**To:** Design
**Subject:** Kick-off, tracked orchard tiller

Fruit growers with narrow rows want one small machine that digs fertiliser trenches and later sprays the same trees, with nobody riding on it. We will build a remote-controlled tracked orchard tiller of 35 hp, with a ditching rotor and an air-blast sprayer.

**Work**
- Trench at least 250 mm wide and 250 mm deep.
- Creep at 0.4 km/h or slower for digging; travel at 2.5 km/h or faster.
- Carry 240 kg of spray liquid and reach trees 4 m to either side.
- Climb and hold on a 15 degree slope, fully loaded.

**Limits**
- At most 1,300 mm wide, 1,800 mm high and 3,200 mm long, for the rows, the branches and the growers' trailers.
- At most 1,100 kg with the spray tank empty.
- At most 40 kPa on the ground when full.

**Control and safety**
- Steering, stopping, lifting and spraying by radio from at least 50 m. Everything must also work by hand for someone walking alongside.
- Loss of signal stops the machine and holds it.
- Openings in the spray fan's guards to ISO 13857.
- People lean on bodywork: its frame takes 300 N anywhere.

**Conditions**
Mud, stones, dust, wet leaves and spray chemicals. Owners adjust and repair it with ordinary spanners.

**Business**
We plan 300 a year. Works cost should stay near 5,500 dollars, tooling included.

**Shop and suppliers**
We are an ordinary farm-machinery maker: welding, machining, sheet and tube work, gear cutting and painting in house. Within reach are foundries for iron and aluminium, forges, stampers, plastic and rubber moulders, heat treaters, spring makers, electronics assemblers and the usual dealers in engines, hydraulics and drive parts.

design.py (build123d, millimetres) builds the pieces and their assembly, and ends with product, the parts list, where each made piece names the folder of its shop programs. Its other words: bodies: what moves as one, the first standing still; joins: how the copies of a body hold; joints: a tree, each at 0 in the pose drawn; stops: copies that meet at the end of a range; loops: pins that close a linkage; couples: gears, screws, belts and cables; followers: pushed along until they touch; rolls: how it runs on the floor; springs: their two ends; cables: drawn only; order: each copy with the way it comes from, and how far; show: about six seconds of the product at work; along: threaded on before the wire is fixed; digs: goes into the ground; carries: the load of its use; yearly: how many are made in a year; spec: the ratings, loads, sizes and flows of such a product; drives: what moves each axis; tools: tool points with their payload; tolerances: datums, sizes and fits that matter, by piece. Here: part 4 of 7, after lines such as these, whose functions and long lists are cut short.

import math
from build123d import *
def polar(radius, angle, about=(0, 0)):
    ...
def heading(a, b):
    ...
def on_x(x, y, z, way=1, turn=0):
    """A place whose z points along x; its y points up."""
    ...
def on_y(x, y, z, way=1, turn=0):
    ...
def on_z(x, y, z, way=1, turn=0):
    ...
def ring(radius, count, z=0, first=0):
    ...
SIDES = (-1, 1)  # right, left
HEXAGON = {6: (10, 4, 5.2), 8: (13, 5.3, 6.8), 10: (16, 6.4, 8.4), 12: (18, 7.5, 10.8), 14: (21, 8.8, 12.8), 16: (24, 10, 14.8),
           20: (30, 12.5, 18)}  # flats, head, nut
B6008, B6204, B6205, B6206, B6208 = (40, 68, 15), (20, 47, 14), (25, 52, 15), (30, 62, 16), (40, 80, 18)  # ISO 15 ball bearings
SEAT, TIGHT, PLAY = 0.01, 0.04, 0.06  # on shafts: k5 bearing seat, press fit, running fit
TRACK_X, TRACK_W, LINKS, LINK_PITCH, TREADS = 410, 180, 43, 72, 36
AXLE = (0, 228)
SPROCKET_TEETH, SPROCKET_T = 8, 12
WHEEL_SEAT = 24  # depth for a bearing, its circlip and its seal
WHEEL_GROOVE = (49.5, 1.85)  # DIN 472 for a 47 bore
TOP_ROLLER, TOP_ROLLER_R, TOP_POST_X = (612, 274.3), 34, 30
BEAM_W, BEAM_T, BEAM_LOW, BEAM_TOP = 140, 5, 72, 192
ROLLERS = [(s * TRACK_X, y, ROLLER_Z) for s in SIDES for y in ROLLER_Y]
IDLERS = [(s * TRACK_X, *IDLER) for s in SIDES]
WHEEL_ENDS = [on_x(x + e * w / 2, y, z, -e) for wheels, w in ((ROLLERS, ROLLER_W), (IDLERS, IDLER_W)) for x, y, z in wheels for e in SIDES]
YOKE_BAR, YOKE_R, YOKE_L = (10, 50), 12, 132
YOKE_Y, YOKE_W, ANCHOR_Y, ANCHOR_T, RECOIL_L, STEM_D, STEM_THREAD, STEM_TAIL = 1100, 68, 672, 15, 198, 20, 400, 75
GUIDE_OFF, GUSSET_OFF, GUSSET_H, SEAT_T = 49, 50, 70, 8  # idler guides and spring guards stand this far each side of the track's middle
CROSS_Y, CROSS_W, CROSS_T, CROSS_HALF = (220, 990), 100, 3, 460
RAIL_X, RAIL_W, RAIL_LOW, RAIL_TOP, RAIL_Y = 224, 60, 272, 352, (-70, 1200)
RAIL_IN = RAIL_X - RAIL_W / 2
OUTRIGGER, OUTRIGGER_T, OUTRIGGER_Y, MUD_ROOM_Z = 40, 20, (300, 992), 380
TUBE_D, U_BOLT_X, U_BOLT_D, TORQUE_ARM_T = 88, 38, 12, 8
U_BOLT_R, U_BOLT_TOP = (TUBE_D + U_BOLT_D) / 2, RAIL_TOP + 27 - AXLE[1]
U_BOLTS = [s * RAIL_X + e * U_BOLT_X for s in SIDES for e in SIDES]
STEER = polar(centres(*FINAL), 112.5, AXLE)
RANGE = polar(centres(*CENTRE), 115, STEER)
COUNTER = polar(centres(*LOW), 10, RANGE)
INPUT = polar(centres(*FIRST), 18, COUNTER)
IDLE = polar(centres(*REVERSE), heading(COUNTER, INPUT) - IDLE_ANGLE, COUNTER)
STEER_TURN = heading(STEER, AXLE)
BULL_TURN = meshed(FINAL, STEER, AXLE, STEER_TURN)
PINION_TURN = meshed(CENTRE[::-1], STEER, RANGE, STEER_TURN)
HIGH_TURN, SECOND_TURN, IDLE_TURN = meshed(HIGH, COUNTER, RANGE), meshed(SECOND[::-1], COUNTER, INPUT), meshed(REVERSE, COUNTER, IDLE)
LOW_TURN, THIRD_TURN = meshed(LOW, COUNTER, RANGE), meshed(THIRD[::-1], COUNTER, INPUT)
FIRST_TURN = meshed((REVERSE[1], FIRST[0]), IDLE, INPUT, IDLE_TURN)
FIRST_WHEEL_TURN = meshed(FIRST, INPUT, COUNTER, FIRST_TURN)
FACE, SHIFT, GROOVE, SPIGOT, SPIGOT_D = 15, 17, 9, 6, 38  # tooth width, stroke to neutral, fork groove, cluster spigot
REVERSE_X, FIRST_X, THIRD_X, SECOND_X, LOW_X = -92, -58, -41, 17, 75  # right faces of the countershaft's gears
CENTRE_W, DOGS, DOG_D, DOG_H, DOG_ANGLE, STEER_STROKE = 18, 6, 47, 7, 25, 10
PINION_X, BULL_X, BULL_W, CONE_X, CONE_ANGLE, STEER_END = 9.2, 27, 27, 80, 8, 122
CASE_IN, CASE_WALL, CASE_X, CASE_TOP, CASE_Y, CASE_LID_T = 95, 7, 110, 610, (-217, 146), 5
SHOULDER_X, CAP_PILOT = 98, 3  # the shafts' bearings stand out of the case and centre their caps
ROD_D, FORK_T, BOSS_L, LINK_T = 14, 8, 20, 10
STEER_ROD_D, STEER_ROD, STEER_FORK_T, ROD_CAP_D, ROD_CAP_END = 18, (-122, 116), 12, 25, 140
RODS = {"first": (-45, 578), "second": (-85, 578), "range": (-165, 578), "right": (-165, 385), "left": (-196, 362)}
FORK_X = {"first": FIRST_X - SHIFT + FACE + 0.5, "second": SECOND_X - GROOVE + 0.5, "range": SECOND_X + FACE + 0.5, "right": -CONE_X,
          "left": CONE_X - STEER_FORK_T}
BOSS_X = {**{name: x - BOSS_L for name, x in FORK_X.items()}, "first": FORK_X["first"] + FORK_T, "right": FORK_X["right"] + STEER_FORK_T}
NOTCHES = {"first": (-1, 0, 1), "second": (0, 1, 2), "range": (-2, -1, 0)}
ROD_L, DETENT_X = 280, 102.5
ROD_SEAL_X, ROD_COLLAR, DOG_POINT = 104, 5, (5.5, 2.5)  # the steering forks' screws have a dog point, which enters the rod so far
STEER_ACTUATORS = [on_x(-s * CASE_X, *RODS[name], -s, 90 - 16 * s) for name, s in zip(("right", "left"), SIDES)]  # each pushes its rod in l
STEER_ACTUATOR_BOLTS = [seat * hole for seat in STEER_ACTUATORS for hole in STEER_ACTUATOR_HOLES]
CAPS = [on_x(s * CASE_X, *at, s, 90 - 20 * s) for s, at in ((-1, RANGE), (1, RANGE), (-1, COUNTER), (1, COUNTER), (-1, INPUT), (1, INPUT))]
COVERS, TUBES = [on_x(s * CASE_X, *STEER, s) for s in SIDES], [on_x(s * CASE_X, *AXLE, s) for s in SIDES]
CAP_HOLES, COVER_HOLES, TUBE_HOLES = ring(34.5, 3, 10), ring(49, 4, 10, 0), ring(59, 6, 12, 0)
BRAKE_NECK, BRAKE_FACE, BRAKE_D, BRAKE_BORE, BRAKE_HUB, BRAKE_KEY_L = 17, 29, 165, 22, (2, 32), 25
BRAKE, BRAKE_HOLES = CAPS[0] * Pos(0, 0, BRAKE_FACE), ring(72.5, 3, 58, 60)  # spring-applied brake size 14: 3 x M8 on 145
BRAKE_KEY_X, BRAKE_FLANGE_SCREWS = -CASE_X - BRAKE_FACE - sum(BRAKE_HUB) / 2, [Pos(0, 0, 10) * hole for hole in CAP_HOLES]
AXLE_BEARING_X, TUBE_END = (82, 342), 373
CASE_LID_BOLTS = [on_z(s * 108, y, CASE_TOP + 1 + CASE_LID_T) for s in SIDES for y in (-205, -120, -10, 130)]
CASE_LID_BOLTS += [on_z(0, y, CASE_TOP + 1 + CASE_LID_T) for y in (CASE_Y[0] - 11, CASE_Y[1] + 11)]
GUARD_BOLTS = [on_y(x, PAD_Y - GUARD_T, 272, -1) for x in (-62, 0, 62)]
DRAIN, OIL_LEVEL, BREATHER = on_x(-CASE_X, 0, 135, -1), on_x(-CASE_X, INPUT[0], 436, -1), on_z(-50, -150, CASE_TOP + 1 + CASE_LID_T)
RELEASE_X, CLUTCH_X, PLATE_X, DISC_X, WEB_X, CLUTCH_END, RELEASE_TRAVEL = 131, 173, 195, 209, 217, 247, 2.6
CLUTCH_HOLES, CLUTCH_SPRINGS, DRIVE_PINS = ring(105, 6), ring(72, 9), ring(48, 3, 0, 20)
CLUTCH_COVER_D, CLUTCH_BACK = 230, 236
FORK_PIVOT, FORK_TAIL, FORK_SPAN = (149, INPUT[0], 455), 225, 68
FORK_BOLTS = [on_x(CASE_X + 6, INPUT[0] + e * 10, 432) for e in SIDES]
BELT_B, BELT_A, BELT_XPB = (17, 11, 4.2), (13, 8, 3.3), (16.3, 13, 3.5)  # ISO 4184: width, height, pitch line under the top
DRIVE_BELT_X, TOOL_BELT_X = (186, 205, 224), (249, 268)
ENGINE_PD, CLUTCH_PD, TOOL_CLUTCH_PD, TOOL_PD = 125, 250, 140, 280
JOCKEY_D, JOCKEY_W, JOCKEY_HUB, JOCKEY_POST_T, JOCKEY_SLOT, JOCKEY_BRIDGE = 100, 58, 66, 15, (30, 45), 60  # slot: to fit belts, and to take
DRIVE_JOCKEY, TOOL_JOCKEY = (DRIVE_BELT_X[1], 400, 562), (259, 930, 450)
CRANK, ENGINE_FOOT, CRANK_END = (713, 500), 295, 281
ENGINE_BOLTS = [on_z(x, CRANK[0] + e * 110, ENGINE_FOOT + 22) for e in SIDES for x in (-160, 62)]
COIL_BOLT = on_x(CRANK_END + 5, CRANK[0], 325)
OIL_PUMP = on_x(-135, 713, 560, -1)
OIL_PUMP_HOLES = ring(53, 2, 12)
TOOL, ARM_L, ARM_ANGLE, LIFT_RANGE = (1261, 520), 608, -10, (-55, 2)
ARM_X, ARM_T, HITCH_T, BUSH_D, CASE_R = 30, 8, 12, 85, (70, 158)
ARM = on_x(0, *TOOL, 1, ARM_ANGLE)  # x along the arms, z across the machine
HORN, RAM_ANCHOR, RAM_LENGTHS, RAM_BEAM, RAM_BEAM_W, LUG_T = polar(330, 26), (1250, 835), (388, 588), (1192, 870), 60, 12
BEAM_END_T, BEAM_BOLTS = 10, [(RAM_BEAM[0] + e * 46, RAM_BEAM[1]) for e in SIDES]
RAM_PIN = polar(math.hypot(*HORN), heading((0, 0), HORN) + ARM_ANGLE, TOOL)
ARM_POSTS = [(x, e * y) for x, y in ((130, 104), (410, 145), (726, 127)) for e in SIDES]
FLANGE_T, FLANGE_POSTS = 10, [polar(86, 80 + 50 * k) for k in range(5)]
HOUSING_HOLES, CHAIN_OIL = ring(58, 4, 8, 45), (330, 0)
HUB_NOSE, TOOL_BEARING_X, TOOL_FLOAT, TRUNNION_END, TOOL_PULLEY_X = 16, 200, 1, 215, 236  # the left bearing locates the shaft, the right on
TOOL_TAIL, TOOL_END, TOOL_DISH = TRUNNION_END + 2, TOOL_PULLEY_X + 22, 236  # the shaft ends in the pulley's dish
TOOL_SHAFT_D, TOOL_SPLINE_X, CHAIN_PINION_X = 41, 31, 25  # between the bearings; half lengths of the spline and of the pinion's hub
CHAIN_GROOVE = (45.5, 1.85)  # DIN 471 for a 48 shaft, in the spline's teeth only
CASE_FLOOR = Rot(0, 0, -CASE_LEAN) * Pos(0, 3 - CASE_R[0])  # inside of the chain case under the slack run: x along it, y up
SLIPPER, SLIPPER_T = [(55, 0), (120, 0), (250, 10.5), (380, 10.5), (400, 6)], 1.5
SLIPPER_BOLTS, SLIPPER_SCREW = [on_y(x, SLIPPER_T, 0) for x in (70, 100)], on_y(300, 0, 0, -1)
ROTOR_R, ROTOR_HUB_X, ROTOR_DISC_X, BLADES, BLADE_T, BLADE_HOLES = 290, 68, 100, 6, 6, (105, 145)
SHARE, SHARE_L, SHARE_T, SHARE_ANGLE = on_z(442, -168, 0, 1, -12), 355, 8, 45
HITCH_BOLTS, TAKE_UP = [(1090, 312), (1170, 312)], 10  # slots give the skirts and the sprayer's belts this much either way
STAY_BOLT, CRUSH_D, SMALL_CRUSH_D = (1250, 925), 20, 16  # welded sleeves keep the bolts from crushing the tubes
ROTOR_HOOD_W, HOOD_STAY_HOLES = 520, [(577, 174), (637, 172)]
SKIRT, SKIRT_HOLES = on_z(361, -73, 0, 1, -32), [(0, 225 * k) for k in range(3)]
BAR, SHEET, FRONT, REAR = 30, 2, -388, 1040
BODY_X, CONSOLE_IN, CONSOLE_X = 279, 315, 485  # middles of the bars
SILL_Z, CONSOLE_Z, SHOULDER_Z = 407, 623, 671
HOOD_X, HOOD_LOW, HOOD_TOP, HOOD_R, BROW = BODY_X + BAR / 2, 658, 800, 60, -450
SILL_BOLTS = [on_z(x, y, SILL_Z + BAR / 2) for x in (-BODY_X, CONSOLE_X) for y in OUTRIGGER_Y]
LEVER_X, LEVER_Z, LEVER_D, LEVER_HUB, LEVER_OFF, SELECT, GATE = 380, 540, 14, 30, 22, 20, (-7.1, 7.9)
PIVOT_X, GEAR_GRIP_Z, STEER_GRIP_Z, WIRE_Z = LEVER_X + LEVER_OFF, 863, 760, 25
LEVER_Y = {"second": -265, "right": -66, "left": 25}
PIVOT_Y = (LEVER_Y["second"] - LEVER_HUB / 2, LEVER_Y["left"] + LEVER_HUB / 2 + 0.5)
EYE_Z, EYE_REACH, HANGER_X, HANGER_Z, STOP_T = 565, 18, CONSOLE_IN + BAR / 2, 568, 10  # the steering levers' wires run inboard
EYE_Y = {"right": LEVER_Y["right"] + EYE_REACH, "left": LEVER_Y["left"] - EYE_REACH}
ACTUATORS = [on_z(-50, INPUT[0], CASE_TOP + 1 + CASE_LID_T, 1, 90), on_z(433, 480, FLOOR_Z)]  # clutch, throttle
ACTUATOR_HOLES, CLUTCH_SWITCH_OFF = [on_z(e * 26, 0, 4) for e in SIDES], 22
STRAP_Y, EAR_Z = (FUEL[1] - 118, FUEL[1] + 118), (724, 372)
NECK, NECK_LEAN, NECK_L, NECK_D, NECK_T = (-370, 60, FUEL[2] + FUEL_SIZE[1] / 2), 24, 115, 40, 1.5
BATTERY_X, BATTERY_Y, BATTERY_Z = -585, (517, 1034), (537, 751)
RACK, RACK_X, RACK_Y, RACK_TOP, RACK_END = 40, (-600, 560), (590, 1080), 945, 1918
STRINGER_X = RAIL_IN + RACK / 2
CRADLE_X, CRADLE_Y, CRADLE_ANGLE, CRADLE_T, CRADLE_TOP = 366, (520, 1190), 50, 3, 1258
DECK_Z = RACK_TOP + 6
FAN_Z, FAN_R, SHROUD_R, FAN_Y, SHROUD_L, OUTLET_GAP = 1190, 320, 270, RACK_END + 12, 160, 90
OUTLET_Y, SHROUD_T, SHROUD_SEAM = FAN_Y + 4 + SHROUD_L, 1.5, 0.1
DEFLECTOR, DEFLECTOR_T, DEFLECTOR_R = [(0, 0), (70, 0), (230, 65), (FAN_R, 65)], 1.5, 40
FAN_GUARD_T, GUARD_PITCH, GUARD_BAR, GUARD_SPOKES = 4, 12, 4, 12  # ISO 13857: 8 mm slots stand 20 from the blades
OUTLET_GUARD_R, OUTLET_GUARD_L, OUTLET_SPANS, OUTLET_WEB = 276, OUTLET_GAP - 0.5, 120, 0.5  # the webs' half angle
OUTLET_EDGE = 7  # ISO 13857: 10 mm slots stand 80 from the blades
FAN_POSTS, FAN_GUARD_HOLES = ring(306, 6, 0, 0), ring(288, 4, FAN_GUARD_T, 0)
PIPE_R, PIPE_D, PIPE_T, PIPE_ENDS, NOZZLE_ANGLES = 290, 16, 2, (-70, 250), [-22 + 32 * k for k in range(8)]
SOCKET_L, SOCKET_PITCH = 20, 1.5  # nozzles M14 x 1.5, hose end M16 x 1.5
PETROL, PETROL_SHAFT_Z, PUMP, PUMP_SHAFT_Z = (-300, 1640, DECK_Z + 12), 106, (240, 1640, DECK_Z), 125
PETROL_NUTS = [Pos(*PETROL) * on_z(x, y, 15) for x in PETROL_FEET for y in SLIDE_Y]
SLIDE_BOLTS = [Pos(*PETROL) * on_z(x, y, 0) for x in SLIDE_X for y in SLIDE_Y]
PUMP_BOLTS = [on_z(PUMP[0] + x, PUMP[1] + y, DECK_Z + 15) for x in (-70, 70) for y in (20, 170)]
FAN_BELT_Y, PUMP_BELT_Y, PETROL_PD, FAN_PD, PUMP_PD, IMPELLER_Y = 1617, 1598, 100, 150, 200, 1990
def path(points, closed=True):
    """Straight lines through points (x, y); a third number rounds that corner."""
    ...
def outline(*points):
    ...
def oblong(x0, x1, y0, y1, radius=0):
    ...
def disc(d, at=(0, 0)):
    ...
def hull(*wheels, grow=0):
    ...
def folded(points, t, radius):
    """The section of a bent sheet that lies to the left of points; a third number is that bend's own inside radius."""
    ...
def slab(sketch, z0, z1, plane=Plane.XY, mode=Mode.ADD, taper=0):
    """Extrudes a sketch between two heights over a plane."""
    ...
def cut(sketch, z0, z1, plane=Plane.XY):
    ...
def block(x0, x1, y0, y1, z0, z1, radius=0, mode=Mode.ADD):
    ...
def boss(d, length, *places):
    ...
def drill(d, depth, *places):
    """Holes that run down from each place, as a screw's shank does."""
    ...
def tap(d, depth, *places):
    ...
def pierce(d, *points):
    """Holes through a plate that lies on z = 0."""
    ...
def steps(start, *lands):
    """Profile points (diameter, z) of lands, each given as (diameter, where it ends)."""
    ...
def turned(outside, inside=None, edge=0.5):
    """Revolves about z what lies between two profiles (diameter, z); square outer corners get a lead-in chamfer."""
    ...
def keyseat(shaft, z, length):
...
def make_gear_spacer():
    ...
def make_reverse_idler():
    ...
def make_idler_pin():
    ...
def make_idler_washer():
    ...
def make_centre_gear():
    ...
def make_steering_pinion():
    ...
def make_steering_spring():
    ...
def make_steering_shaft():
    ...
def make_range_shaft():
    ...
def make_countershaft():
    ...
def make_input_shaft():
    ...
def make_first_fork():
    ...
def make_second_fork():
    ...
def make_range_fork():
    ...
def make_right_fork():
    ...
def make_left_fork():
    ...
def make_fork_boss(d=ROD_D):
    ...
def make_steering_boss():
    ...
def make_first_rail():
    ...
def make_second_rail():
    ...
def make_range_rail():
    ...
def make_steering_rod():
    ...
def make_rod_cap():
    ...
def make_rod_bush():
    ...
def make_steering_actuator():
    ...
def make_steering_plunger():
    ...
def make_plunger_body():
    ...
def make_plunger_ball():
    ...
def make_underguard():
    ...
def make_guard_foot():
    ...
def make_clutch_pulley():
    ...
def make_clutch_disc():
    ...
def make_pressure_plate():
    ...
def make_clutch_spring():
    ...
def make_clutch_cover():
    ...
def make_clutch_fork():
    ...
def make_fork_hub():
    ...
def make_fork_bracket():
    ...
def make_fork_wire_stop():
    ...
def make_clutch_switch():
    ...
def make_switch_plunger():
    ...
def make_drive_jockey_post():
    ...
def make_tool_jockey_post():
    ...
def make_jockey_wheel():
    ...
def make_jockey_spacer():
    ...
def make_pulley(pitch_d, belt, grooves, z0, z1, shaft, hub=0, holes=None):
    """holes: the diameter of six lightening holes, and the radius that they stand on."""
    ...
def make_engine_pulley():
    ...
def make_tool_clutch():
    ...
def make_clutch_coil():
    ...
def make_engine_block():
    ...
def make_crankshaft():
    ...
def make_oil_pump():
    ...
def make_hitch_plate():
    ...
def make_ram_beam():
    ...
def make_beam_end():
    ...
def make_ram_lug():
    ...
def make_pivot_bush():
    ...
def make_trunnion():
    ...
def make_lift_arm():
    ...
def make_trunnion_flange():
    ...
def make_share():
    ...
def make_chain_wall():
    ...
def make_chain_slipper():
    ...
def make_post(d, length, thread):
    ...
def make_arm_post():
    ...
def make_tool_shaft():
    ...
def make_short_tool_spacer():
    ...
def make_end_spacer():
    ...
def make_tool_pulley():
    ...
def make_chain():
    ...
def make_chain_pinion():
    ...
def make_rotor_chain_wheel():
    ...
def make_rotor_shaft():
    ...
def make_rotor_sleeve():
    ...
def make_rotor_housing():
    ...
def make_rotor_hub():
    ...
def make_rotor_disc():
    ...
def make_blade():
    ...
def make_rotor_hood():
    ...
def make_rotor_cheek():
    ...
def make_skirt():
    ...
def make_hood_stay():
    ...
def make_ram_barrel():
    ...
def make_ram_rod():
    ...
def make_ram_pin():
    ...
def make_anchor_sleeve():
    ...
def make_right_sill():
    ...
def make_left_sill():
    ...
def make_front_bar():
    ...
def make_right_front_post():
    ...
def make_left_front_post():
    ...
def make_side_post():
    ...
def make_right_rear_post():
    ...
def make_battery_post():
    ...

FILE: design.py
def make_petrol_pulley():
    return make_pulley(PETROL_PD, BELT_A, [0, FAN_BELT_Y - PUMP_BELT_Y], -11.5, 39, 20)


def make_impeller():
    vane = Solid.make_loft([on_x(r, 0, 0, 1, twist) * path([(-w, 0), (0, -8), (w, 0), (0, -2)])
                            for r, w, twist in ((65, 30, 45), (SHROUD_R - 12, 52, 25))], ruled=True)
    with BuildPart() as impeller:
        turned(steps(-30, (160, 30)), steps(-30, (20, 30)), 1)
        add([Rot(0, 0, 40 * k) * vane for k in range(9)])
        keyway(20, -30, 30)
    return impeller.part


def make_fan_plate():
    foot = RACK_TOP - RACK / 2 - FAN_Z
    with BuildPart() as plate:
        slab(disc(2 * FAN_R), 0, 4)
        slab(outline((-245, foot - 22, 10), (245, foot - 22, 10), (270, -150), (-270, -150)), 0, 4)
        pierce(2 * SHROUD_R - 4, (0, 0))
        pierce(13, *[(s * STRINGER_X, foot) for s in SIDES])
        pierce(6.6, *[tuple(hole.position)[:2] for hole in FAN_GUARD_HOLES])
    return plate.part


def make_fan_shroud():
    with BuildPart() as shroud:
        slab(disc(2 * (SHROUD_R + SHROUD_T)) - disc(2 * SHROUD_R), 0, SHROUD_L)
        cut(outline((0, 0), polar(400, -90 - SHROUD_SEAM), polar(400, SHROUD_SEAM - 90)), 0, SHROUD_L)  # seam
    return shroud.part


def make_outlet_ring():
    with BuildPart() as flange:
        slab(disc(2 * FAN_R) - disc(2 * SHROUD_R - 4), -SHEET, 0)
        drill(6.6, SHEET, *FAN_POSTS)
    return flange.part

def outlet_spans():
    """Where each slot of the outlet guard starts and ends, in degrees from the seam."""
    return [(k * 360 / OUTLET_SPANS + OUTLET_WEB, (k + 1) * 360 / OUTLET_SPANS - OUTLET_WEB) for k in range(OUTLET_SPANS)]


def make_outlet_guard():
    def sector(start, end):
        return outline(polar(200, start - 90), polar(400, start - 90), polar(400, end - 90), polar(200, end - 90))

    with BuildPart() as guard:
        slab(disc(2 * (OUTLET_GUARD_R + SHEET)) - disc(2 * OUTLET_GUARD_R), 0, OUTLET_GUARD_L)
        cut(sector(-SHROUD_SEAM, SHROUD_SEAM), 0, OUTLET_GUARD_L)
        cut(Sketch([sector(*span) for span in outlet_spans()]), OUTLET_EDGE, OUTLET_GUARD_L - OUTLET_EDGE)
    return guard.part


def make_deflector():
    with BuildPart() as dish:
        revolve(Plane.XZ * folded(DEFLECTOR[::-1], DEFLECTOR_T, DEFLECTOR_R), Axis.Z)
        drill(6.6, 3, *[Pos(0, 0, DEFLECTOR[-1][1]) * post for post in FAN_POSTS])
    return dish.part


def make_fan_post():
    return make_post(16, OUTLET_GAP, 6)


def make_ring_pipe():
    line = Edge.make_three_point_arc(*[polar(PIPE_R, a) for a in (PIPE_ENDS[0], 90, PIPE_ENDS[1])])
    with BuildPart() as pipe:
        sweep(Plane(line.position_at(0), z_dir=line.tangent_at(0)) * (disc(PIPE_D) - disc(PIPE_D - 2 * PIPE_T)), line)
        drill(8, 6, *[Rot(0, 0, a) * on_x(PIPE_R + PIPE_D / 2, 0, 0) for a in NOZZLE_ANGLES])
    return pipe.part


def make_pipe_plug():
    with BuildPart() as plug:
        turned(steps(-4, (11.9, 0), (16, 4)))
    return plug.part


def socket_bore(passage, thread_d):
    core = thread_d - SOCKET_PITCH
    drill(thread_d, 10, on_z(0, 0, SOCKET_L))
    drill(core, 12.5, on_z(0, 0, SOCKET_L))
    with Locations(on_z(0, 0, SOCKET_L - 12.5, -1)):
        Cone(core / 2, 0, 0.3 * core, align=(Align.CENTER, Align.CENTER, Align.MIN), mode=Mode.SUBTRACT)  # the drill's point
    pierce(passage, (0, 0))


def make_nozzle_socket():
    with BuildPart() as socket:
        turned(steps(-3, (7.9, 0), (12, 4), (20, SOCKET_L)))
        socket_bore(5, 14)
    return socket.part


def make_inlet_socket():
    with BuildPart() as socket:
        turned(steps(-4, (11.9, 0), (22, SOCKET_L)))
        socket_bore(9, 16)
    return socket.part


def make_hose_end():
    with BuildPart() as end:
        turned(steps(-9, (16, 10), (21, 40)), steps(-9, (9, 40)), 0)
        slab(hexagon(19), 0, 8)
    return end.part


def make_nozzle():
    with BuildPart() as nozzle:
        turned([*steps(-8, (14, 8), (22, 17)), (12, 21)])
        slab(hexagon(17), 0, 6)
        drill(4, 24, on_z(0, 0, -8, -1))
        drill(1.5, 6, on_z(0, 0, 21))
    return nozzle.part


def make_fan_guard():
    with BuildPart() as guard:
        with BuildSketch():
            for r in range(SHROUD_R + 2, 40, -GUARD_PITCH):
                add(disc(2 * r) - disc(2 * (r - GUARD_BAR)))
            Circle(42)
            with PolarLocations(SHROUD_R / 2, GUARD_SPOKES):
                Rectangle(SHROUD_R, 10)
            for turn in (0, 90):
                SlotCenterToCenter(2 * FAN_GUARD_HOLES[0].position.X, 16, rotation=turn)
            Circle(18, mode=Mode.SUBTRACT)
        extrude(amount=FAN_GUARD_T)
        drill(6.6, FAN_GUARD_T, *FAN_GUARD_HOLES)
    return guard.part


def stub_room(z):
    drill(25.2, 14, on_y(0, 0, z, -1))
    drill(40.2, 14.2, on_y(0, 13.9, z, -1))


def make_petrol_engine():
    barrel = Plane((0, 65, PETROL_SHAFT_Z), x_dir=(0, 1, 0), z_dir=(math.cos(math.radians(25)), 0, math.sin(math.radians(25))))
    with BuildPart() as engine:
        slab(oblong(-48, 75, 14, 184, 18), -7, -127, Plane.XZ)  # crankcase
        block(-81, 111, 23, 127, 0, 15)
        slab(disc(84), 0, 145, barrel)
        for k in range(8):
            slab(oblong(-53, 53, -52, 52), 83 + 8 * k, 85.5 + 8 * k, barrel)  # cooling fins
        slab(oblong(-50, 50, -46, 46, 8), 143, 171, barrel)
        slab(oblong(-43, 43, -33, 33, 12), 171, 198, barrel)
        boss(30, 55, on_z(150, 45, 180), on_z(135, 105, 180))
        block(112, 232, 5, 99, 230, 320, 12)  # silencer
        boss(22, 62, *[on_z(x, y, 170) for x in (-25, 45) for y in (35, 110)])
        boss(90, 8, on_y(0, 0, PETROL_SHAFT_Z))
        stub_room(PETROL_SHAFT_Z)
        drill(9, 15, *[Pos(*PETROL).inverse() * nut for nut in PETROL_NUTS])
    return engine.part


def make_petrol_covers():
    with BuildPart() as covers:
        slab(hull((0, PETROL_SHAFT_Z, 98), (125, 172, 66)), -127, -205, Plane.XZ)  # blower housing
        boss(160, 45, on_y(0, 205, PETROL_SHAFT_Z))  # recoil starter
        drill(14, 6, *[on_y(0, 250, PETROL_SHAFT_Z) * vent for vent in ring(56, 12)])
        block(-85, -40, 220, 236, 160, 178, 5)  # pull handle
        block(90, 220, 121, 216, 235, 331, 14)  # air cleaner
    return covers.part


def make_petrol_tank():
    with BuildPart() as tank:
        block(-130, 84, 18, 226, 232, 306, 30)
        fillet(tank.edges().group_by(Axis.Z)[-1], 22)
        boss(58, 15, on_z(-23, 122, 306))
    return tank.part


def make_stub_shaft():
    with BuildPart() as shaft:
        turned(steps(-53, (20 - SEAT, -3), (25, 14), (40, 28)))  # the end bolt clamps the pulley against the shoulder
        keyseat(20, -39, 22)
        tap(8, 20, on_z(0, 0, -53, -1))
    return shaft.part


def make_spray_pump():
    z = PUMP_SHAFT_Z
    with BuildPart() as pump:
        block(-85, 85, 5, 185, 0, 15, 10)
        block(-35, 35, 30, 160, 10, z)
        boss(110, 190, on_y(0, 0, z))  # gear and crank case
        for e in SIDES:
            boss(115, 38, on_x(e * 50, 105, z, e))  # diaphragm heads
        boss(50, 110, on_z(0, 130, z))  # regulator and solenoid valve
        boss(60, 26, on_y(0, 117, z + 135))  # gauge
        boss(64, 70, on_z(0, 50, z + 40))  # strainer
        stub_room(z)
        drill(9, 15, *[Pos(*PUMP).inverse() * bolt for bolt in PUMP_BOLTS])
    return pump.part


# ---------------------------------------------------------------- places

def at(piece, *places):
    return [place * piece for place in places]


def up(z):
    return Pos(0, 0, z)


def on_xz(y):
    """For a plate drawn in x and z, whose back face lies at y."""
    return Plane.XZ.offset(-y).location


HERE, OVER = Location(), Rot(180, 0, 0)
CROSS_Z, STAY_Z = (BEAM_TOP + RAIL_LOW) / 2, RACK_TOP - RACK / 2
TOP_ROLLERS = [on_x(s * TRACK_X, *TOP_ROLLER, -s) for s in SIDES]
ROLLER_BOLTS = [on_x(x + e * BEAM_W / 2, y, z, e) for x, y, z in ROLLERS for e in SIDES]
SLIDE_BLOCKS = [on_x(x + e * (YOKE_W / 2 + YOKE_BAR[0]), y, z, e) for x, y, z in IDLERS for e in SIDES]
SKIRT_BOLTS = [ARM * SKIRT * on_z(*hole, s * (ROTOR_HOOD_W / 2 + SHEET), s) for s in SIDES for hole in SKIRT_HOLES]
TENSION_NUTS = [on_y(x, y, z, way) for x, _, z in IDLERS for y, way in ((ANCHOR_Y - ANCHOR_T, -1), (ANCHOR_Y + RECOIL_L + 2 * SEAT_T, 1))]
WHEEL_BEARINGS = [end * up(WHEEL_SEAT - B6204[2]) for end in WHEEL_ENDS] + [roller * up(-7) for roller in TOP_ROLLERS]
HALVES = [on_x(0, *AXLE) * flip for flip in (OVER, HERE)]
PINIONS = [on_x(0, *STEER, 1, STEER_TURN) * flip for flip in (OVER, HERE)]
AXLE_BEARINGS = [half * up(x) for half in HALVES for x in AXLE_BEARING_X]
DETENTS = [on_z(DETENT_X, y, z + ROD_D / 2 + 0.2, -1) for name, (y, z) in RODS.items() if name in NOTCHES]
ROD_CAPS, ROD_BUSHES = ([on_x(0, *RODS[name], e * s) for name, s in zip(("right", "left"), SIDES)] for e in (1, -1))
CLUTCH, ENGINE, ROTOR_AXIS = on_x(0, *INPUT), on_x(0, *CRANK), ARM * Pos(ARM_L, 0)
TRUNNIONS, ROTOR_ENDS = [ARM * flip for flip in (OVER, HERE)], [ROTOR_AXIS * flip for flip in (OVER, HERE)]
HOUSINGS, DISCS = [end * up(ARM_X + ARM_T) for end in ROTOR_ENDS], [end * up(ROTOR_DISC_X) * Rot(0, 0, 15) for end in ROTOR_ENDS]
TOOL_BEARINGS = [end * up(TOOL_BEARING_X - B6206[2] + play) for end, play in zip(TRUNNIONS, (TOOL_FLOAT, 0))]
JOCKEYS = [on_x(*DRIVE_JOCKEY), on_x(*TOOL_JOCKEY)]
JOCKEY_POSTS = [JOCKEYS[0] * up(JOCKEY_HUB / 2), on_x(RAIL_IN - JOCKEY_POST_T, *TOOL_JOCKEY[1:])]
JOCKEY_WASHERS = [JOCKEY_POSTS[0] * up(JOCKEY_POST_T), JOCKEY_POSTS[1] * OVER]
JACKS = [(post * on_y(0, 0, JOCKEY_POST_T / 2, way), 8, JOCKEY_BRIDGE) for post, way in zip(JOCKEY_POSTS, (1, -1))]  # axis, the screw's tip, its lock nut
JACKS += [(ARM * CASE_FLOOR * SLIPPER_SCREW, -SLIPPER[2][1], 16)]
RAM = on_x(0, *RAM_ANCHOR, 1, heading(RAM_ANCHOR, RAM_PIN)) * Rot(0, 90, 0)
RAM_OUT = math.dist(RAM_ANCHOR, RAM_PIN)
SHAFT_ENDS = [ENGINE * up(CRANK_END), ARM * up(TOOL_END), *[plate * up(HUB_NOSE) for plate in DISCS],
              *[on_x(s * (ARM_X + ARM_T), *pin, s) for pin in (RAM_PIN, RAM_ANCHOR) for s in SIDES], TRUNNIONS[0] * up(TOOL_TAIL)]
HITCH_SCREWS = [on_x(s * (RAIL_IN - HITCH_T), *bolt, -s) for s in SIDES for bolt in HITCH_BOLTS]
STAY_SCREWS = [on_x(s * (RAIL_IN - HITCH_T), *STAY_BOLT, -s) for s in SIDES]
BEAM_SCREWS = [on_x(s * (RAIL_IN - HITCH_T - BEAM_END_T), *bolt, -s) for s in SIDES for bolt in BEAM_BOLTS]
LEVERS = {name: Pos(LEVER_X, y, LEVER_Z) for name, y in LEVER_Y.items()}
PIVOT_ENDS = [on_y(PIVOT_X, y + e * 6, LEVER_Z, e) for e, y in zip(SIDES, PIVOT_Y)]
WIRE_STOPS = [on_z(BODY_X - BAR / 2, FRONT + BAR / 2, 550, 1, 90), ACTUATORS[1] * on_y(0, -155, 0, -1)]
FORK_STOP = on_x(85, INPUT[0], 0, -1)
CLUTCH_SWITCH = FORK_STOP * Pos(-CLUTCH_SWITCH_OFF, ACTUATORS[0].position.Z + WIRE_Z)
ADJUSTERS = [*[plate * Pos(0, WIRE_Z) for plate in WIRE_STOPS], *[on_x(HANGER_X, y, HANGER_Z, -1) for y in EYE_Y.values()],
             FORK_STOP * Pos(0, FORK_PIVOT[2] + FORK_TAIL), *[cap * up(ROD_CAP_END) for cap in ROD_CAPS]]
FILLER = Pos(*NECK) * Rot(0, -NECK_LEAN, 0)
EARS = [on_x(-HOOD_X, y, z, -1) for z in EAR_Z for y in STRAP_Y]
CORNERS = [on_z(x, y, RACK_TOP + CRADLE_ANGLE, 1, 90 * k)
           for k, (x, y) in enumerate(((-CRADLE_X, CRADLE_Y[0]), (CRADLE_X, CRADLE_Y[0]), (CRADLE_X, CRADLE_Y[1]), (-CRADLE_X, CRADLE_Y[1])))]
FAN = on_y(0, 0, FAN_Z)
PETROL_AXIS = on_y(PETROL[0], 0, PETROL[2] + PETROL_SHAFT_Z)
PUMP_AXIS = on_y(PUMP[0], 0, DECK_Z + PUMP_SHAFT_Z)
PIPE = FAN * up(OUTLET_Y + OUTLET_GAP / 2)
NOZZLE_SOCKETS = [PIPE * Rot(0, 0, a) * on_x(PIPE_R + PIPE_D / 2, 0, 0) for a in NOZZLE_ANGLES]
PIPE_INLET = PIPE * Rot(0, 0, PIPE_ENDS[0]) * on_y(PIPE_R, 0, 0, -1)
PULLEY_ENDS = [PETROL_AXIS * up(PUMP_BELT_Y - 11.5) * OVER, PUMP_AXIS * up(PUMP_BELT_Y - 11.5) * OVER, FAN * up(FAN_BELT_Y - 10) * OVER,
               FAN * up(IMPELLER_Y + 30)]
DECK_NUTS = [on_z(bolt.position.X, bolt.position.Y, RACK_TOP, -1) for bolt in SLIDE_BOLTS + PUMP_BOLTS]
PETROL_WHEEL = (-PETROL[0], PETROL[2] + PETROL_SHAFT_Z, PETROL_PD / 2)

if __name__ == "__main__":
    assembly = Compound(children=[
        Pos(0, CROSS_Y[0], CROSS_Z) * make_front_cross_member(),  # Front cross member-1
        Pos(0, CROSS_Y[1], CROSS_Z) * make_rear_cross_member(),  # Rear cross member-1
        *at(make_cross_cap(), *[on_x(s * CROSS_HALF, y, CROSS_Z, s) for s in SIDES for y in CROSS_Y]),  # Cross cap
        *at(make_track_beam(), *[Pos(s * TRACK_X, 0) for s in SIDES]),  # Track beam
        *at(make_rail(), *[Pos(s * RAIL_X, 0) for s in SIDES]),  # Rail
        *at(make_rail_sleeve(), *[on_x(s * RAIL_IN, *bolt, s) for s in SIDES for bolt in HITCH_BOLTS]),  # Rail sleeve
        *at(make_right_outrigger(), *[Pos(0, y) for y in OUTRIGGER_Y]),  # Right outrigger
        *at(make_left_outrigger(), *[Pos(0, y) for y in OUTRIGGER_Y]),  # Left outrigger
        *at(make_thread_bush(), *[bolt * up(-BAR) * OVER for bolt in SILL_BOLTS[:2]], on_x(RAIL_X + RAIL_W / 2, CRANK[0], COIL_BOLT.position.Z, -1), JACKS[2][0]),  # Thread bush
        JOCKEY_POSTS[0] * make_drive_jockey_post(),  # Drive jockey post-1
        JOCKEY_POSTS[1] * make_tool_jockey_post(),  # Tool jockey post-1
        *at(make_engine_bearer(), *[Pos(0, bolt.position.Y, ENGINE_FOOT) for bolt in ENGINE_BOLTS[::2]]),  # Engine bearer
        *at(make_idler_guide(), *[on_x(x + e * GUIDE_OFF - 4, CROSS_Y[1] + CROSS_W / 2, z) for x, _, z in IDLERS for e in SIDES]),  # Idler guide
        *at(make_spring_anchor(), *[on_y(s * TRACK_X, ANCHOR_Y, BEAM_TOP, -1) for s in SIDES]),  # Spring anchor
        *at(make_spring_guard(), *[on_x(s * TRACK_X + e * GUSSET_OFF, ANCHOR_Y, BEAM_TOP) for s in SIDES for e in SIDES]),  # Spring guard
        *at(make_top_roller_post(), *[on_x(s * (TRACK_X + TOP_POST_X), TOP_ROLLER[0], BEAM_TOP, s) for s in SIDES]),  # Top roller post
        *at(make_roller(), *[on_x(*roller) for roller in ROLLERS]),  # Roller
        *at(make_roller_axle(), *[on_x(*roller) for roller in ROLLERS]),  # Roller axle
        *at(make_inner_ring(B6204), *WHEEL_BEARINGS),  # Wheel bearing inner
        *at(make_outer_ring(B6204), *WHEEL_BEARINGS),  # Wheel bearing outer
        *at(make_circlip(WHEEL_GROOVE[0], 41, 1.75), *[end * up(WHEEL_SEAT - B6204[2]) * OVER for end in WHEEL_ENDS]),  # Wheel circlip
        *at(make_seal(20, 47, 7), *[end * up(0.8) for end in WHEEL_ENDS]),  # Wheel seal
        *at(make_washer(37, 13, 3), *ROLLER_BOLTS),  # Roller washer
        *at(make_bolt(12, 25), *[bolt * up(3) for bolt in ROLLER_BOLTS]),  # Roller bolt
        *at(make_top_roller(), *TOP_ROLLERS),  # Top roller
        *at(make_top_roller_stub(), *[roller * up(-TOP_POST_X) for roller in TOP_ROLLERS]),  # Top roller stub
        *at(make_bolt(12, 25), *[roller * OVER * up(TOP_POST_X + 10) for roller in TOP_ROLLERS]),  # End bolt
        *at(make_idler(), *[on_x(*idler) for idler in IDLERS]),  # Idler
        *at(make_idler_axle(), *[on_x(*idler) for idler in IDLERS]),  # Idler axle
        *at(make_yoke(), *[Pos(x, YOKE_Y, z) for x, _, z in IDLERS]),  # Yoke
        *at(make_tension_stem(), *[on_y(x, YOKE_Y, z, -1) for x, _, z in IDLERS]),  # Tension stem
        *at(make_slide_block(), *SLIDE_BLOCKS),  # Slide block
        *at(make_bolt(12, 35), *[slide * up(12) for slide in SLIDE_BLOCKS]),  # Idler bolt
        *at(make_spring_seat(), *[on_y(x, y, z, way) for x, _, z in IDLERS for y, way in ((ANCHOR_Y, 1), (ANCHOR_Y + RECOIL_L + 2 * SEAT_T, -1))]),  # Spring seat
        *at(make_recoil_spring(), *[on_y(x, ANCHOR_Y + SEAT_T, z) for x, _, z in IDLERS]),  # Recoil spring
        *at(make_nut(STEM_D), *TENSION_NUTS),  # Tension nut
        *at(make_nut(STEM_D, 10), *[nut * up(HEXAGON[STEM_D][2]) for nut in TENSION_NUTS]),  # Tension lock nut
        *at(make_sprocket(), *[on_x(s * TRACK_X - SPROCKET_T / 2, *AXLE, 1, SPROCKET_TURN) for s in SIDES]),  # Sprocket
        *at(make_washer(50, 17, 3), *[half * up(TRACK_X + SPROCKET_T / 2) for half in HALVES]),  # Sprocket washer
        *at(make_bolt(16, 30), *[half * up(TRACK_X + SPROCKET_T / 2 + 3) for half in HALVES]),  # Sprocket bolt
        *at(make_track(), *[on_x(s * TRACK_X, 0, 0) for s in SIDES]),  # Track
        *at(make_u_bolt(), *[Pos(x, *AXLE) for x in U_BOLTS]),  # U bolt
        *at(make_clamp_plate(), *[Pos(s * RAIL_X, 0, RAIL_TOP) for s in SIDES]),  # Clamp plate
        *at(make_lock_nut(12), *[Pos(x, e * U_BOLT_R, RAIL_TOP + 10) for x in U_BOLTS for e in SIDES]),  # Clamp nut

        HERE * make_gear_case(),  # Gear case-1
        HERE * make_lid_gasket(),  # Lid gasket-1
        HERE * make_case_lid(),  # Case lid-1
        FORK_STOP * Pos(0, CASE_TOP + 1 + CASE_LID_T) * make_fork_wire_stop(),  # Fork wire stop-1
        *at(make_bolt(8, 16), *CASE_LID_BOLTS),  # Housing bolt
        *at(make_screw_plug(), DRAIN, *[end * Pos(*CHAIN_OIL, ARM_X + ARM_T) for end in TRUNNIONS], OIL_LEVEL),  # Oil plug
        BREATHER * make_breather(),  # Breather-1
        *at(make_bearing_cap(), *CAPS[1:-1]),  # Bearing cap
        CAPS[-1] * make_input_cap(),  # Input cap-1
        *at(make_seal(25, 40, 7), *[cap * up(CAP_PILOT + 7.5) * OVER for cap in (CAPS[-1], CAPS[0])]),  # Input seal
        CAPS[0] * make_brake_flange(),  # Brake flange-1
        *at(make_cap_screw(30), *[CAPS[0] * screw for screw in BRAKE_FLANGE_SCREWS]),  # Brake flange screw
        BRAKE * make_brake_body(),  # Brake body-1
        on_x(-CASE_X - BRAKE_FACE, *RANGE) * OVER * make_brake_rotor(),  # Brake rotor-1
        on_x(BRAKE_KEY_X, *RANGE) * make_key(BRAKE_BORE, BRAKE_KEY_L),  # Brake key-1
        *at(make_cap_screw(70), *[BRAKE * hole for hole in BRAKE_HOLES]),  # Brake screw
        *at(make_bolt(8, 20), *[cap * hole for cap in CAPS[2::2] + CAPS[1::2] for hole in CAP_HOLES]),  # Cover bolt
        *at(make_inner_ring(B6205), *[cap * up(CAP_PILOT) * OVER for cap in CAPS]),  # Shaft bearing inner
        *at(make_outer_ring(B6205), *[cap * up(CAP_PILOT) * OVER for cap in CAPS]),  # Shaft bearing outer
        *at(make_steering_cover(), *COVERS),  # Steering cover
        *at(make_bolt(8, 20), *[cover * hole for cover in COVERS for hole in COVER_HOLES]),  # Cover bolt
        *at(make_axle_tube(), *TUBES),  # Axle tube
        *at(make_torque_arm(), *[on_x(s * (CASE_X + 12 + TORQUE_ARM_T / 2) - TORQUE_ARM_T / 2, *AXLE) for s in SIDES]),  # Torque arm
        *at(make_bolt(10, 35), *[tube * hole * up(TORQUE_ARM_T) for tube in TUBES for hole in TUBE_HOLES]),  # Tube bolt
        *at(make_half_shaft(), *HALVES),  # Half shaft
        *at(make_inner_ring(B6208), *AXLE_BEARINGS),  # Axle bearing inner
        *at(make_outer_ring(B6208), *AXLE_BEARINGS),  # Axle bearing outer
        *at(make_circlip(83.5, 71, 2.5), *[half * up(AXLE_BEARING_X[1] + B6208[2]) for half in HALVES]),  # Axle circlip
        *at(make_seal(50, 80, 8), *[half * up(TUBE_END - 1) * OVER for half in HALVES]),  # Axle seal
        *at(make_seal_sleeve(), *[half * up(AXLE_BEARING_X[1] + B6208[2]) for half in HALVES]),  # Seal sleeve
        *at(make_axle_spacer(), *[half * up(BULL_X + BULL_W) for half in HALVES]),  # Axle spacer
        on_x(0.1 - BULL_X, *AXLE) * make_centre_sleeve(),  # Centre sleeve-1
        *at(make_bull_gear(), *[on_x(x, *AXLE, 1, BULL_TURN) for x in (-BULL_X - BULL_W, BULL_X)]),  # Bull gear
        PINIONS[1] * make_steering_shaft(),  # Steering shaft-1
        PINIONS[1] * make_centre_gear(),  # Centre gear-1
        *at(make_steering_pinion(), *PINIONS),  # Steering pinion
        *at(make_steering_spring(), *[pinion * up(CONE_X + 6) for pinion in PINIONS]),  # Steering spring
        *at(make_washer(48, 30.2, 3), *[pinion * up(STEER_END - 3) for pinion in PINIONS]),  # Spring washer
        *at(make_inner_ring(B6206), *[pinion * up(STEER_END) for pinion in PINIONS]),  # Steering bearing inner
        *at(make_outer_ring(B6206), *[pinion * up(STEER_END) for pinion in PINIONS]),  # Steering bearing outer
        on_x(0, *RANGE) * make_range_shaft(),  # Range shaft-1
        on_x(-CENTRE_W / 2, *RANGE, 1, PINION_TURN) * make_range_pinion(),  # Range pinion-1
        *at(make_circlip(36, 28.6, 1.5), *[on_x(s * CENTRE_W / 2, *RANGE, s) for s in SIDES]),  # Pinion circlip
        on_x(SECOND_X, *RANGE, 1, HIGH_TURN) * make_high_slider(),  # High slider-1
        on_x(SECOND_X + FACE + GROOVE, *RANGE, 1, LOW_TURN) * make_low_slider(),  # Low slider-1
        on_x(0, *COUNTER) * make_countershaft(),  # Countershaft-1
        on_x(REVERSE_X, *COUNTER) * make_reverse_wheel(),  # Reverse wheel-1
        on_x(FIRST_X, *COUNTER, 1, FIRST_WHEEL_TURN) * make_first_wheel(),  # First wheel-1
        on_x(THIRD_X, *COUNTER) * make_third_wheel(),  # Third wheel-1
        on_x(SECOND_X, *COUNTER) * make_second_wheel(),  # Second wheel-1
        *at(make_gear_spacer(), *[on_x(x + FACE, *COUNTER) for x in (THIRD_X, SECOND_X)]),  # Gear spacer
        on_x(0, *IDLE) * make_idler_pin(),  # Idler pin-1
        on_x(-CASE_IN, *IDLE) * make_idler_washer(),  # Idler washer-1
        on_x(REVERSE_X, *IDLE, 1, IDLE_TURN) * make_reverse_idler(),  # Reverse idler-1
        CLUTCH * make_input_shaft(),  # Input shaft-1
        on_x(FIRST_X - SHIFT, *INPUT, 1, FIRST_TURN) * make_first_slider(),  # First slider-1
        on_x(SECOND_X, *INPUT, 1, SECOND_TURN) * make_second_slider(),  # Second slider-1
        on_x(SECOND_X - GROOVE - FACE, *INPUT, 1, THIRD_TURN) * make_third_slider(),  # Third slider-1
        on_x(0, *RODS["first"]) * make_first_rail(),  # First rail-1
        on_x(0, *RODS["second"]) * make_second_rail(),  # Second rail-1
        on_x(0, *RODS["range"]) * make_range_rail(),  # Range rail-1
        *at(make_steering_rod(), *ROD_CAPS),  # Steering rod
        *at(make_rod_cap(), *ROD_CAPS),  # Rod cap
        *at(make_rod_bush(), *ROD_BUSHES),  # Rod bush
        *at(make_o_ring(17.5, 2), *[bush * up(ROD_SEAL_X) for bush in ROD_CAPS + ROD_BUSHES]),  # Rod seal
        *at(make_steering_actuator(), *STEER_ACTUATORS),  # Steering actuator
        *at(make_steering_plunger(), *STEER_ACTUATORS),  # Steering plunger
        *at(make_bolt(8, 20), *STEER_ACTUATOR_BOLTS),  # Cover bolt
        on_x(FORK_X["first"], *RODS["first"]) * make_first_fork(),  # First fork-1
        on_x(FORK_X["second"], *RODS["second"]) * make_second_fork(),  # Second fork-1
        on_x(FORK_X["range"], *RODS["range"]) * make_range_fork(),  # Range fork-1
        on_x(FORK_X["right"], *RODS["right"]) * make_right_fork(),  # Right fork-1
        on_x(FORK_X["left"], *RODS["left"]) * make_left_fork(),  # Left fork-1
        *at(make_fork_boss(), *[on_x(BOSS_X[name], *RODS[name]) for name in NOTCHES]),  # Fork boss
        *at(make_steering_boss(), *[on_x(BOSS_X[name], *RODS[name]) for name in ("right", "left")]),  # Steering boss

        *at(make_set_screw(8, 10), *[Pos(BOSS_X[name] + BOSS_L / 2, *RODS[name]) * up((ROD_D - PLAY) / 2 + 10) for name in NOTCHES]),  # Fork screw
        *at(make_dog_screw(), *[Pos(BOSS_X[name] + BOSS_L / 2, *RODS[name]) * up(STEER_ROD_D / 2 - DOG_POINT[1] + 12) for name in EYE_Y]),  # Dog screw
        *at(make_plunger_body(), *DETENTS),  # Detent body
        *at(make_plunger_ball(), *DETENTS),  # Detent ball
        HERE * make_underguard(),  # Underguard-1
        *at(make_guard_foot(), *[Pos(s * 73, -127, 126) for s in SIDES]),  # Guard foot
        *at(make_washer(20, 10.5, 2), *GUARD_BOLTS),  # Guard washer
        *at(make_bolt(10, 20), *[bolt * up(2) for bolt in GUARD_BOLTS]),  # Guard bolt

        CLUTCH * make_clutch_pulley(),  # Clutch pulley-1
        *at(make_inner_ring(B6204), *[CLUTCH * up(CLUTCH_END - k * B6204[2]) for k in (1, 2)]),  # Pulley bearing inner
        *at(make_outer_ring(B6204), *[CLUTCH * up(CLUTCH_END - k * B6204[2]) for k in (1, 2)]),  # Pulley bearing outer
        *at(make_washer(30, 10.5, 2.5), CLUTCH * up(CLUTCH_END), BRAKE * up(BRAKE_HUB[1])),  # Clutch washer
        *at(make_bolt(10, 20), CLUTCH * up(CLUTCH_END + 2.5), BRAKE * up(BRAKE_HUB[1] + 2.5)),  # Clutch end bolt
        CLUTCH * make_clutch_disc(),  # Clutch disc-1
        CLUTCH * make_pressure_plate(),  # Pressure plate-1
        *at(make_sleeve(10, 0, 40), *[CLUTCH * up(DISC_X - 42.5) * pin for pin in DRIVE_PINS]),  # Drive pin
        *at(make_clutch_spring(), *[CLUTCH * up(CLUTCH_X) * seat for seat in CLUTCH_SPRINGS]),  # Clutch spring
        CLUTCH * up(CLUTCH_X) * make_clutch_cover(),  # Clutch cover-1
        *at(make_washer(12, 6.4, 1.6), *[CLUTCH * up(CLUTCH_BACK) * hole for hole in CLUTCH_HOLES]),  # Clutch bolt washer
        *at(make_bolt(6, 75), *[CLUTCH * up(CLUTCH_BACK + 1.6) * hole for hole in CLUTCH_HOLES]),  # Clutch bolt
        CLUTCH * up(RELEASE_X) * make_inner_ring(B6008),  # Release bearing inner-1
        CLUTCH * up(RELEASE_X) * make_outer_ring(B6008),  # Release bearing outer-1
        CLUTCH * up(RELEASE_X) * OVER * make_circlip(46, 37.5, 1.75),  # Release circlip-1
        on_x(*FORK_PIVOT) * make_clutch_fork(),  # Clutch fork-1
        on_y(*FORK_PIVOT) * up(6.5 - FORK_SPAN / 2) * make_fork_hub(),  # Fork hub-1
        HERE * make_fork_bracket(),  # Fork bracket-1
        *at(make_bolt(8, 16), *FORK_BOLTS),  # Housing bolt
        on_y(*FORK_PIVOT) * up(FORK_SPAN / 2) * make_bolt(10, 80),  # Fork pivot bolt-1
        on_y(*FORK_PIVOT, -1) * up(FORK_SPAN / 2) * make_nut(10),  # Fork pivot nut-1
        CLUTCH_SWITCH * make_clutch_switch(),  # Clutch switch-1
        CLUTCH_SWITCH * make_switch_plunger(),  # Switch plunger-1
        HERE * make_engine_block(),  # Engine block-1
        ENGINE * make_crankshaft(),  # Crankshaft-1
        *at(make_washer(28, 15, 2.5), *ENGINE_BOLTS),  # Engine washer
        *at(make_bolt(14, 40), *[bolt * up(2.5) for bolt in ENGINE_BOLTS]),  # Engine bolt
        ENGINE * up(228) * make_key(35, 80),  # Crank key-1
        ENGINE * make_engine_pulley(),  # Engine pulley-1
        ENGINE * make_tool_clutch(),  # Tool clutch-1
        ENGINE * make_clutch_coil(),  # Clutch coil-1
        COIL_BOLT * make_bolt(8, 40),  # Sill bolt-1
        *at(make_washer(44, 13, 4), *SHAFT_ENDS),  # End washer
        *at(make_bolt(12, 25), *[end * up(4) for end in SHAFT_ENDS]),  # End bolt
        *at(make_belt(BELT_B, (*CRANK, ENGINE_PD / 2), (*INPUT, CLUTCH_PD / 2), DRIVE_JOCKEY), *[on_x(x, 0, 0) for x in DRIVE_BELT_X]),  # Drive belt
        *at(make_belt(BELT_XPB, (*CRANK, TOOL_CLUTCH_PD / 2), (*TOOL, TOOL_PD / 2), TOOL_JOCKEY), *[on_x(x, 0, 0) for x in TOOL_BELT_X]),  # Tool belt
        *at(make_jockey_wheel(), *JOCKEYS),  # Jockey wheel
        *at(make_sleeve(34, 16.2, JOCKEY_HUB), *[jockey * up(-JOCKEY_HUB / 2) for jockey in JOCKEYS]),  # Jockey hub
        JOCKEY_POSTS[1] * up(JOCKEY_POST_T) * make_jockey_spacer(),  # Jockey spacer-1
        *at(make_washer(30, 17, 3), *JOCKEY_WASHERS),  # Jockey washer
        JOCKEY_WASHERS[0] * up(3) * make_bolt(16, 100),  # Drive jockey bolt-1
        JOCKEYS[1] * up(JOCKEY_HUB / 2) * make_bolt(16, 140),  # Tool jockey bolt-1
        *at(make_nut(16), JOCKEYS[0] * OVER * up(JOCKEY_HUB / 2), JOCKEY_WASHERS[1] * up(3)),  # Jockey nut
        *at(make_cap_screw(100), *[axis * up(tip + 100) for axis, tip, _ in JACKS]),  # Jacking screw
        *at(make_nut(8), *[axis * up(seat) for axis, _, seat in JACKS]),  # Jacking nut
        OIL_PUMP * make_oil_pump(),  # Oil pump-1
        *at(make_bolt(8, 25), *[OIL_PUMP * hole for hole in OIL_PUMP_HOLES]),  # Oil pump bolt

        *at(make_hitch_plate(), on_x(-RAIL_IN, 0, 0), on_x(RAIL_IN - HITCH_T, 0, 0)),  # Hitch plate
        *at(make_pivot_bush(), *TRUNNIONS),  # Pivot bush
        *at(make_washer(24, 13, 2.5), *HITCH_SCREWS, *STAY_SCREWS),  # Hitch washer
        *at(make_bolt(12, 90), *[bolt * up(2.5) for bolt in HITCH_SCREWS]),  # Hitch bolt
        *at(make_lock_nut(12), *[bolt * OVER * up(HITCH_T + RAIL_W) for bolt in HITCH_SCREWS]),  # Clamp nut
        *at(make_lift_arm(), ARM * up(-ARM_X - ARM_T), ARM * up(ARM_X)),  # Lift arm
        *at(make_trunnion(), *TRUNNIONS),  # Trunnion
        *at(make_trunnion_flange(), *[end * up(ARM_X + ARM_T) for end in TRUNNIONS]),  # Trunnion flange
        *at(make_bolt(8, 30), *[end * Pos(*post, ARM_X + ARM_T + FLANGE_T) for end in TRUNNIONS for post in FLANGE_POSTS]),  # Trunnion bolt
        *at(make_share(), ARM * SHARE * up(-ARM_X), ARM * SHARE * up(ARM_X - SHARE_T)),  # Share
        ARM * make_chain_wall(),  # Chain wall-1
        ARM * CASE_FLOOR * make_chain_slipper(),  # Chain slipper-1
        *at(make_bolt(6, 16), *[ARM * CASE_FLOOR * bolt for bolt in SLIPPER_BOLTS]),  # Slipper bolt
        *at(make_lock_nut(6), *[ARM * CASE_FLOOR * bolt * OVER * up(SLIPPER_T + 3) for bolt in SLIPPER_BOLTS]),  # Hold down nut
        *at(make_arm_post(), *[ARM * Pos(*post, -ARM_X) for post in ARM_POSTS + FLANGE_POSTS]),  # Arm post
        *at(make_bolt(8, 20), *[ARM * on_z(*post, s * (ARM_X + ARM_T), s) for s in SIDES for post in ARM_POSTS]),  # Cover bolt
        ARM * make_tool_shaft(),  # Tool shaft-1
        *at(make_inner_ring(B6206), *TOOL_BEARINGS),  # Tool bearing inner
        *at(make_outer_ring(B6206), *TOOL_BEARINGS),  # Tool bearing outer
        ARM * up(TOOL_BEARING_X) * make_circlip(65, 55, 2),  # Tool circlip-1
        *at(make_seal(40, 62, 7), *[end * up(TRUNNION_END - 1) * OVER for end in TRUNNIONS]),  # Tool seal
        ARM * make_chain_pinion(),  # Chain pinion-1
        *at(make_circlip(55.5, CHAIN_GROOVE[0], 1.75), *[end * up(CHAIN_PINION_X) for end in TRUNNIONS]),  # Chain circlip
        ARM * up(TOOL_BEARING_X) * make_short_tool_spacer(),  # Short tool spacer-1
        TOOL_BEARINGS[0] * up(B6206[2]) * make_end_spacer(),  # End spacer-1
        ARM * make_tool_pulley(),  # Tool pulley-1
        ARM * make_chain(),  # Chain-1
        ROTOR_AXIS * make_rotor_shaft(),  # Rotor shaft-1
        ROTOR_AXIS * make_rotor_chain_wheel(),  # Rotor chain wheel-1
        *at(make_rotor_housing(), *HOUSINGS),  # Rotor housing
        *at(make_bolt(8, 16), *[housing * hole for housing in HOUSINGS for hole in HOUSING_HOLES]),  # Housing bolt
        *at(make_inner_ring(B6208), *[end * up(ARM_X) for end in ROTOR_ENDS]),  # Rotor bearing inner
        *at(make_outer_ring(B6208), *[end * up(ARM_X) for end in ROTOR_ENDS]),  # Rotor bearing outer
        *at(make_seal(50, 68, 8), *[housing * up(27) * OVER for housing in HOUSINGS]),  # Rotor seal
        *at(make_rotor_sleeve(), *[end * up(ARM_X + B6208[2]) for end in ROTOR_ENDS]),  # Rotor sleeve
        *at(make_rotor_hub(), *[end * up(ROTOR_DISC_X) for end in ROTOR_ENDS]),  # Rotor hub
        *at(make_rotor_disc(), *DISCS),  # Rotor disc
        *at(make_blade(), *[plate * Rot(0, 0, k * 360 / BLADES) * (up(BLADE_T) * OVER if k % 2 else HERE) for plate in DISCS for k in range(BLADES)]),  # Blade
        *at(make_bolt(12, 20), *[plate * hole for plate in DISCS for r in BLADE_HOLES for hole in ring(r, BLADES, BLADE_T)]),  # Blade bolt
        ARM * make_rotor_hood(),  # Rotor hood-1
        *at(make_rotor_cheek(), ARM * up(-ROTOR_HOOD_W / 2 - SHEET), ARM * up(ROTOR_HOOD_W / 2)),  # Rotor cheek
        *at(make_skirt(), ARM * SKIRT * up(-ROTOR_HOOD_W / 2), ARM * SKIRT * up(ROTOR_HOOD_W / 2 - SHEET)),  # Skirt
        *at(make_flange_bolt(12), *SKIRT_BOLTS),  # Ear bolt
        *at(make_lock_nut(6), *[bolt * OVER * up(2 * SHEET) for bolt in SKIRT_BOLTS]),  # Hold down nut
        *at(make_hood_stay(), ARM * up(-ARM_X - ARM_T - 5), ARM * up(ARM_X + ARM_T)),  # Hood stay
        *at(make_bolt(8, 16), *[ARM * on_z(*hole, s * (ARM_X + ARM_T + 5), s) for s in SIDES for hole in HOOD_STAY_HOLES]),  # Housing bolt
        RAM * make_ram_barrel(),  # Ram barrel-1
        RAM * up(RAM_OUT) * make_ram_rod(),  # Ram rod-1
        *at(make_ram_pin(), *[on_x(-ARM_X - ARM_T, *pin) for pin in (RAM_PIN, RAM_ANCHOR)]),  # Ram pin
        *at(make_anchor_sleeve(), *[on_x(s * (ARM_X + ARM_T - LUG_T), *RAM_ANCHOR, -s) for s in SIDES]),  # Anchor sleeve
        on_x(HITCH_T + BEAM_END_T - RAIL_IN, *RAM_BEAM) * make_ram_beam(),  # Ram beam-1
        *at(make_beam_end(), on_x(HITCH_T - RAIL_IN, 0, 0), on_x(RAIL_IN - HITCH_T - BEAM_END_T, 0, 0)),  # Beam end
        *at(make_ram_lug(), on_x(-ARM_X - ARM_T, 0, 0), on_x(ARM_X + ARM_T - LUG_T, 0, 0)),  # Ram lug
        *at(make_bolt(12, 40), *BEAM_SCREWS),  # Beam bolt
        *at(make_lock_nut(12), *[bolt * OVER * up(BEAM_END_T + HITCH_T) for bolt in BEAM_SCREWS]),  # Clamp nut

        HERE * make_front_bar(),  # Front bar-1
        HERE * make_right_sill(),  # Right sill-1
        HERE * make_left_sill(),  # Left sill-1
        HERE * make_right_front_post(),  # Right front post-1
        HERE * make_left_front_post(),  # Left front post-1
        HERE * make_side_post(),  # Side post-1
        Pos(-BODY_X, BATTERY_Y[0] - 3, SILL_Z + BAR / 2) * make_battery_post(),  # Battery post-1
        HERE * make_right_rear_post(),  # Right rear post-1
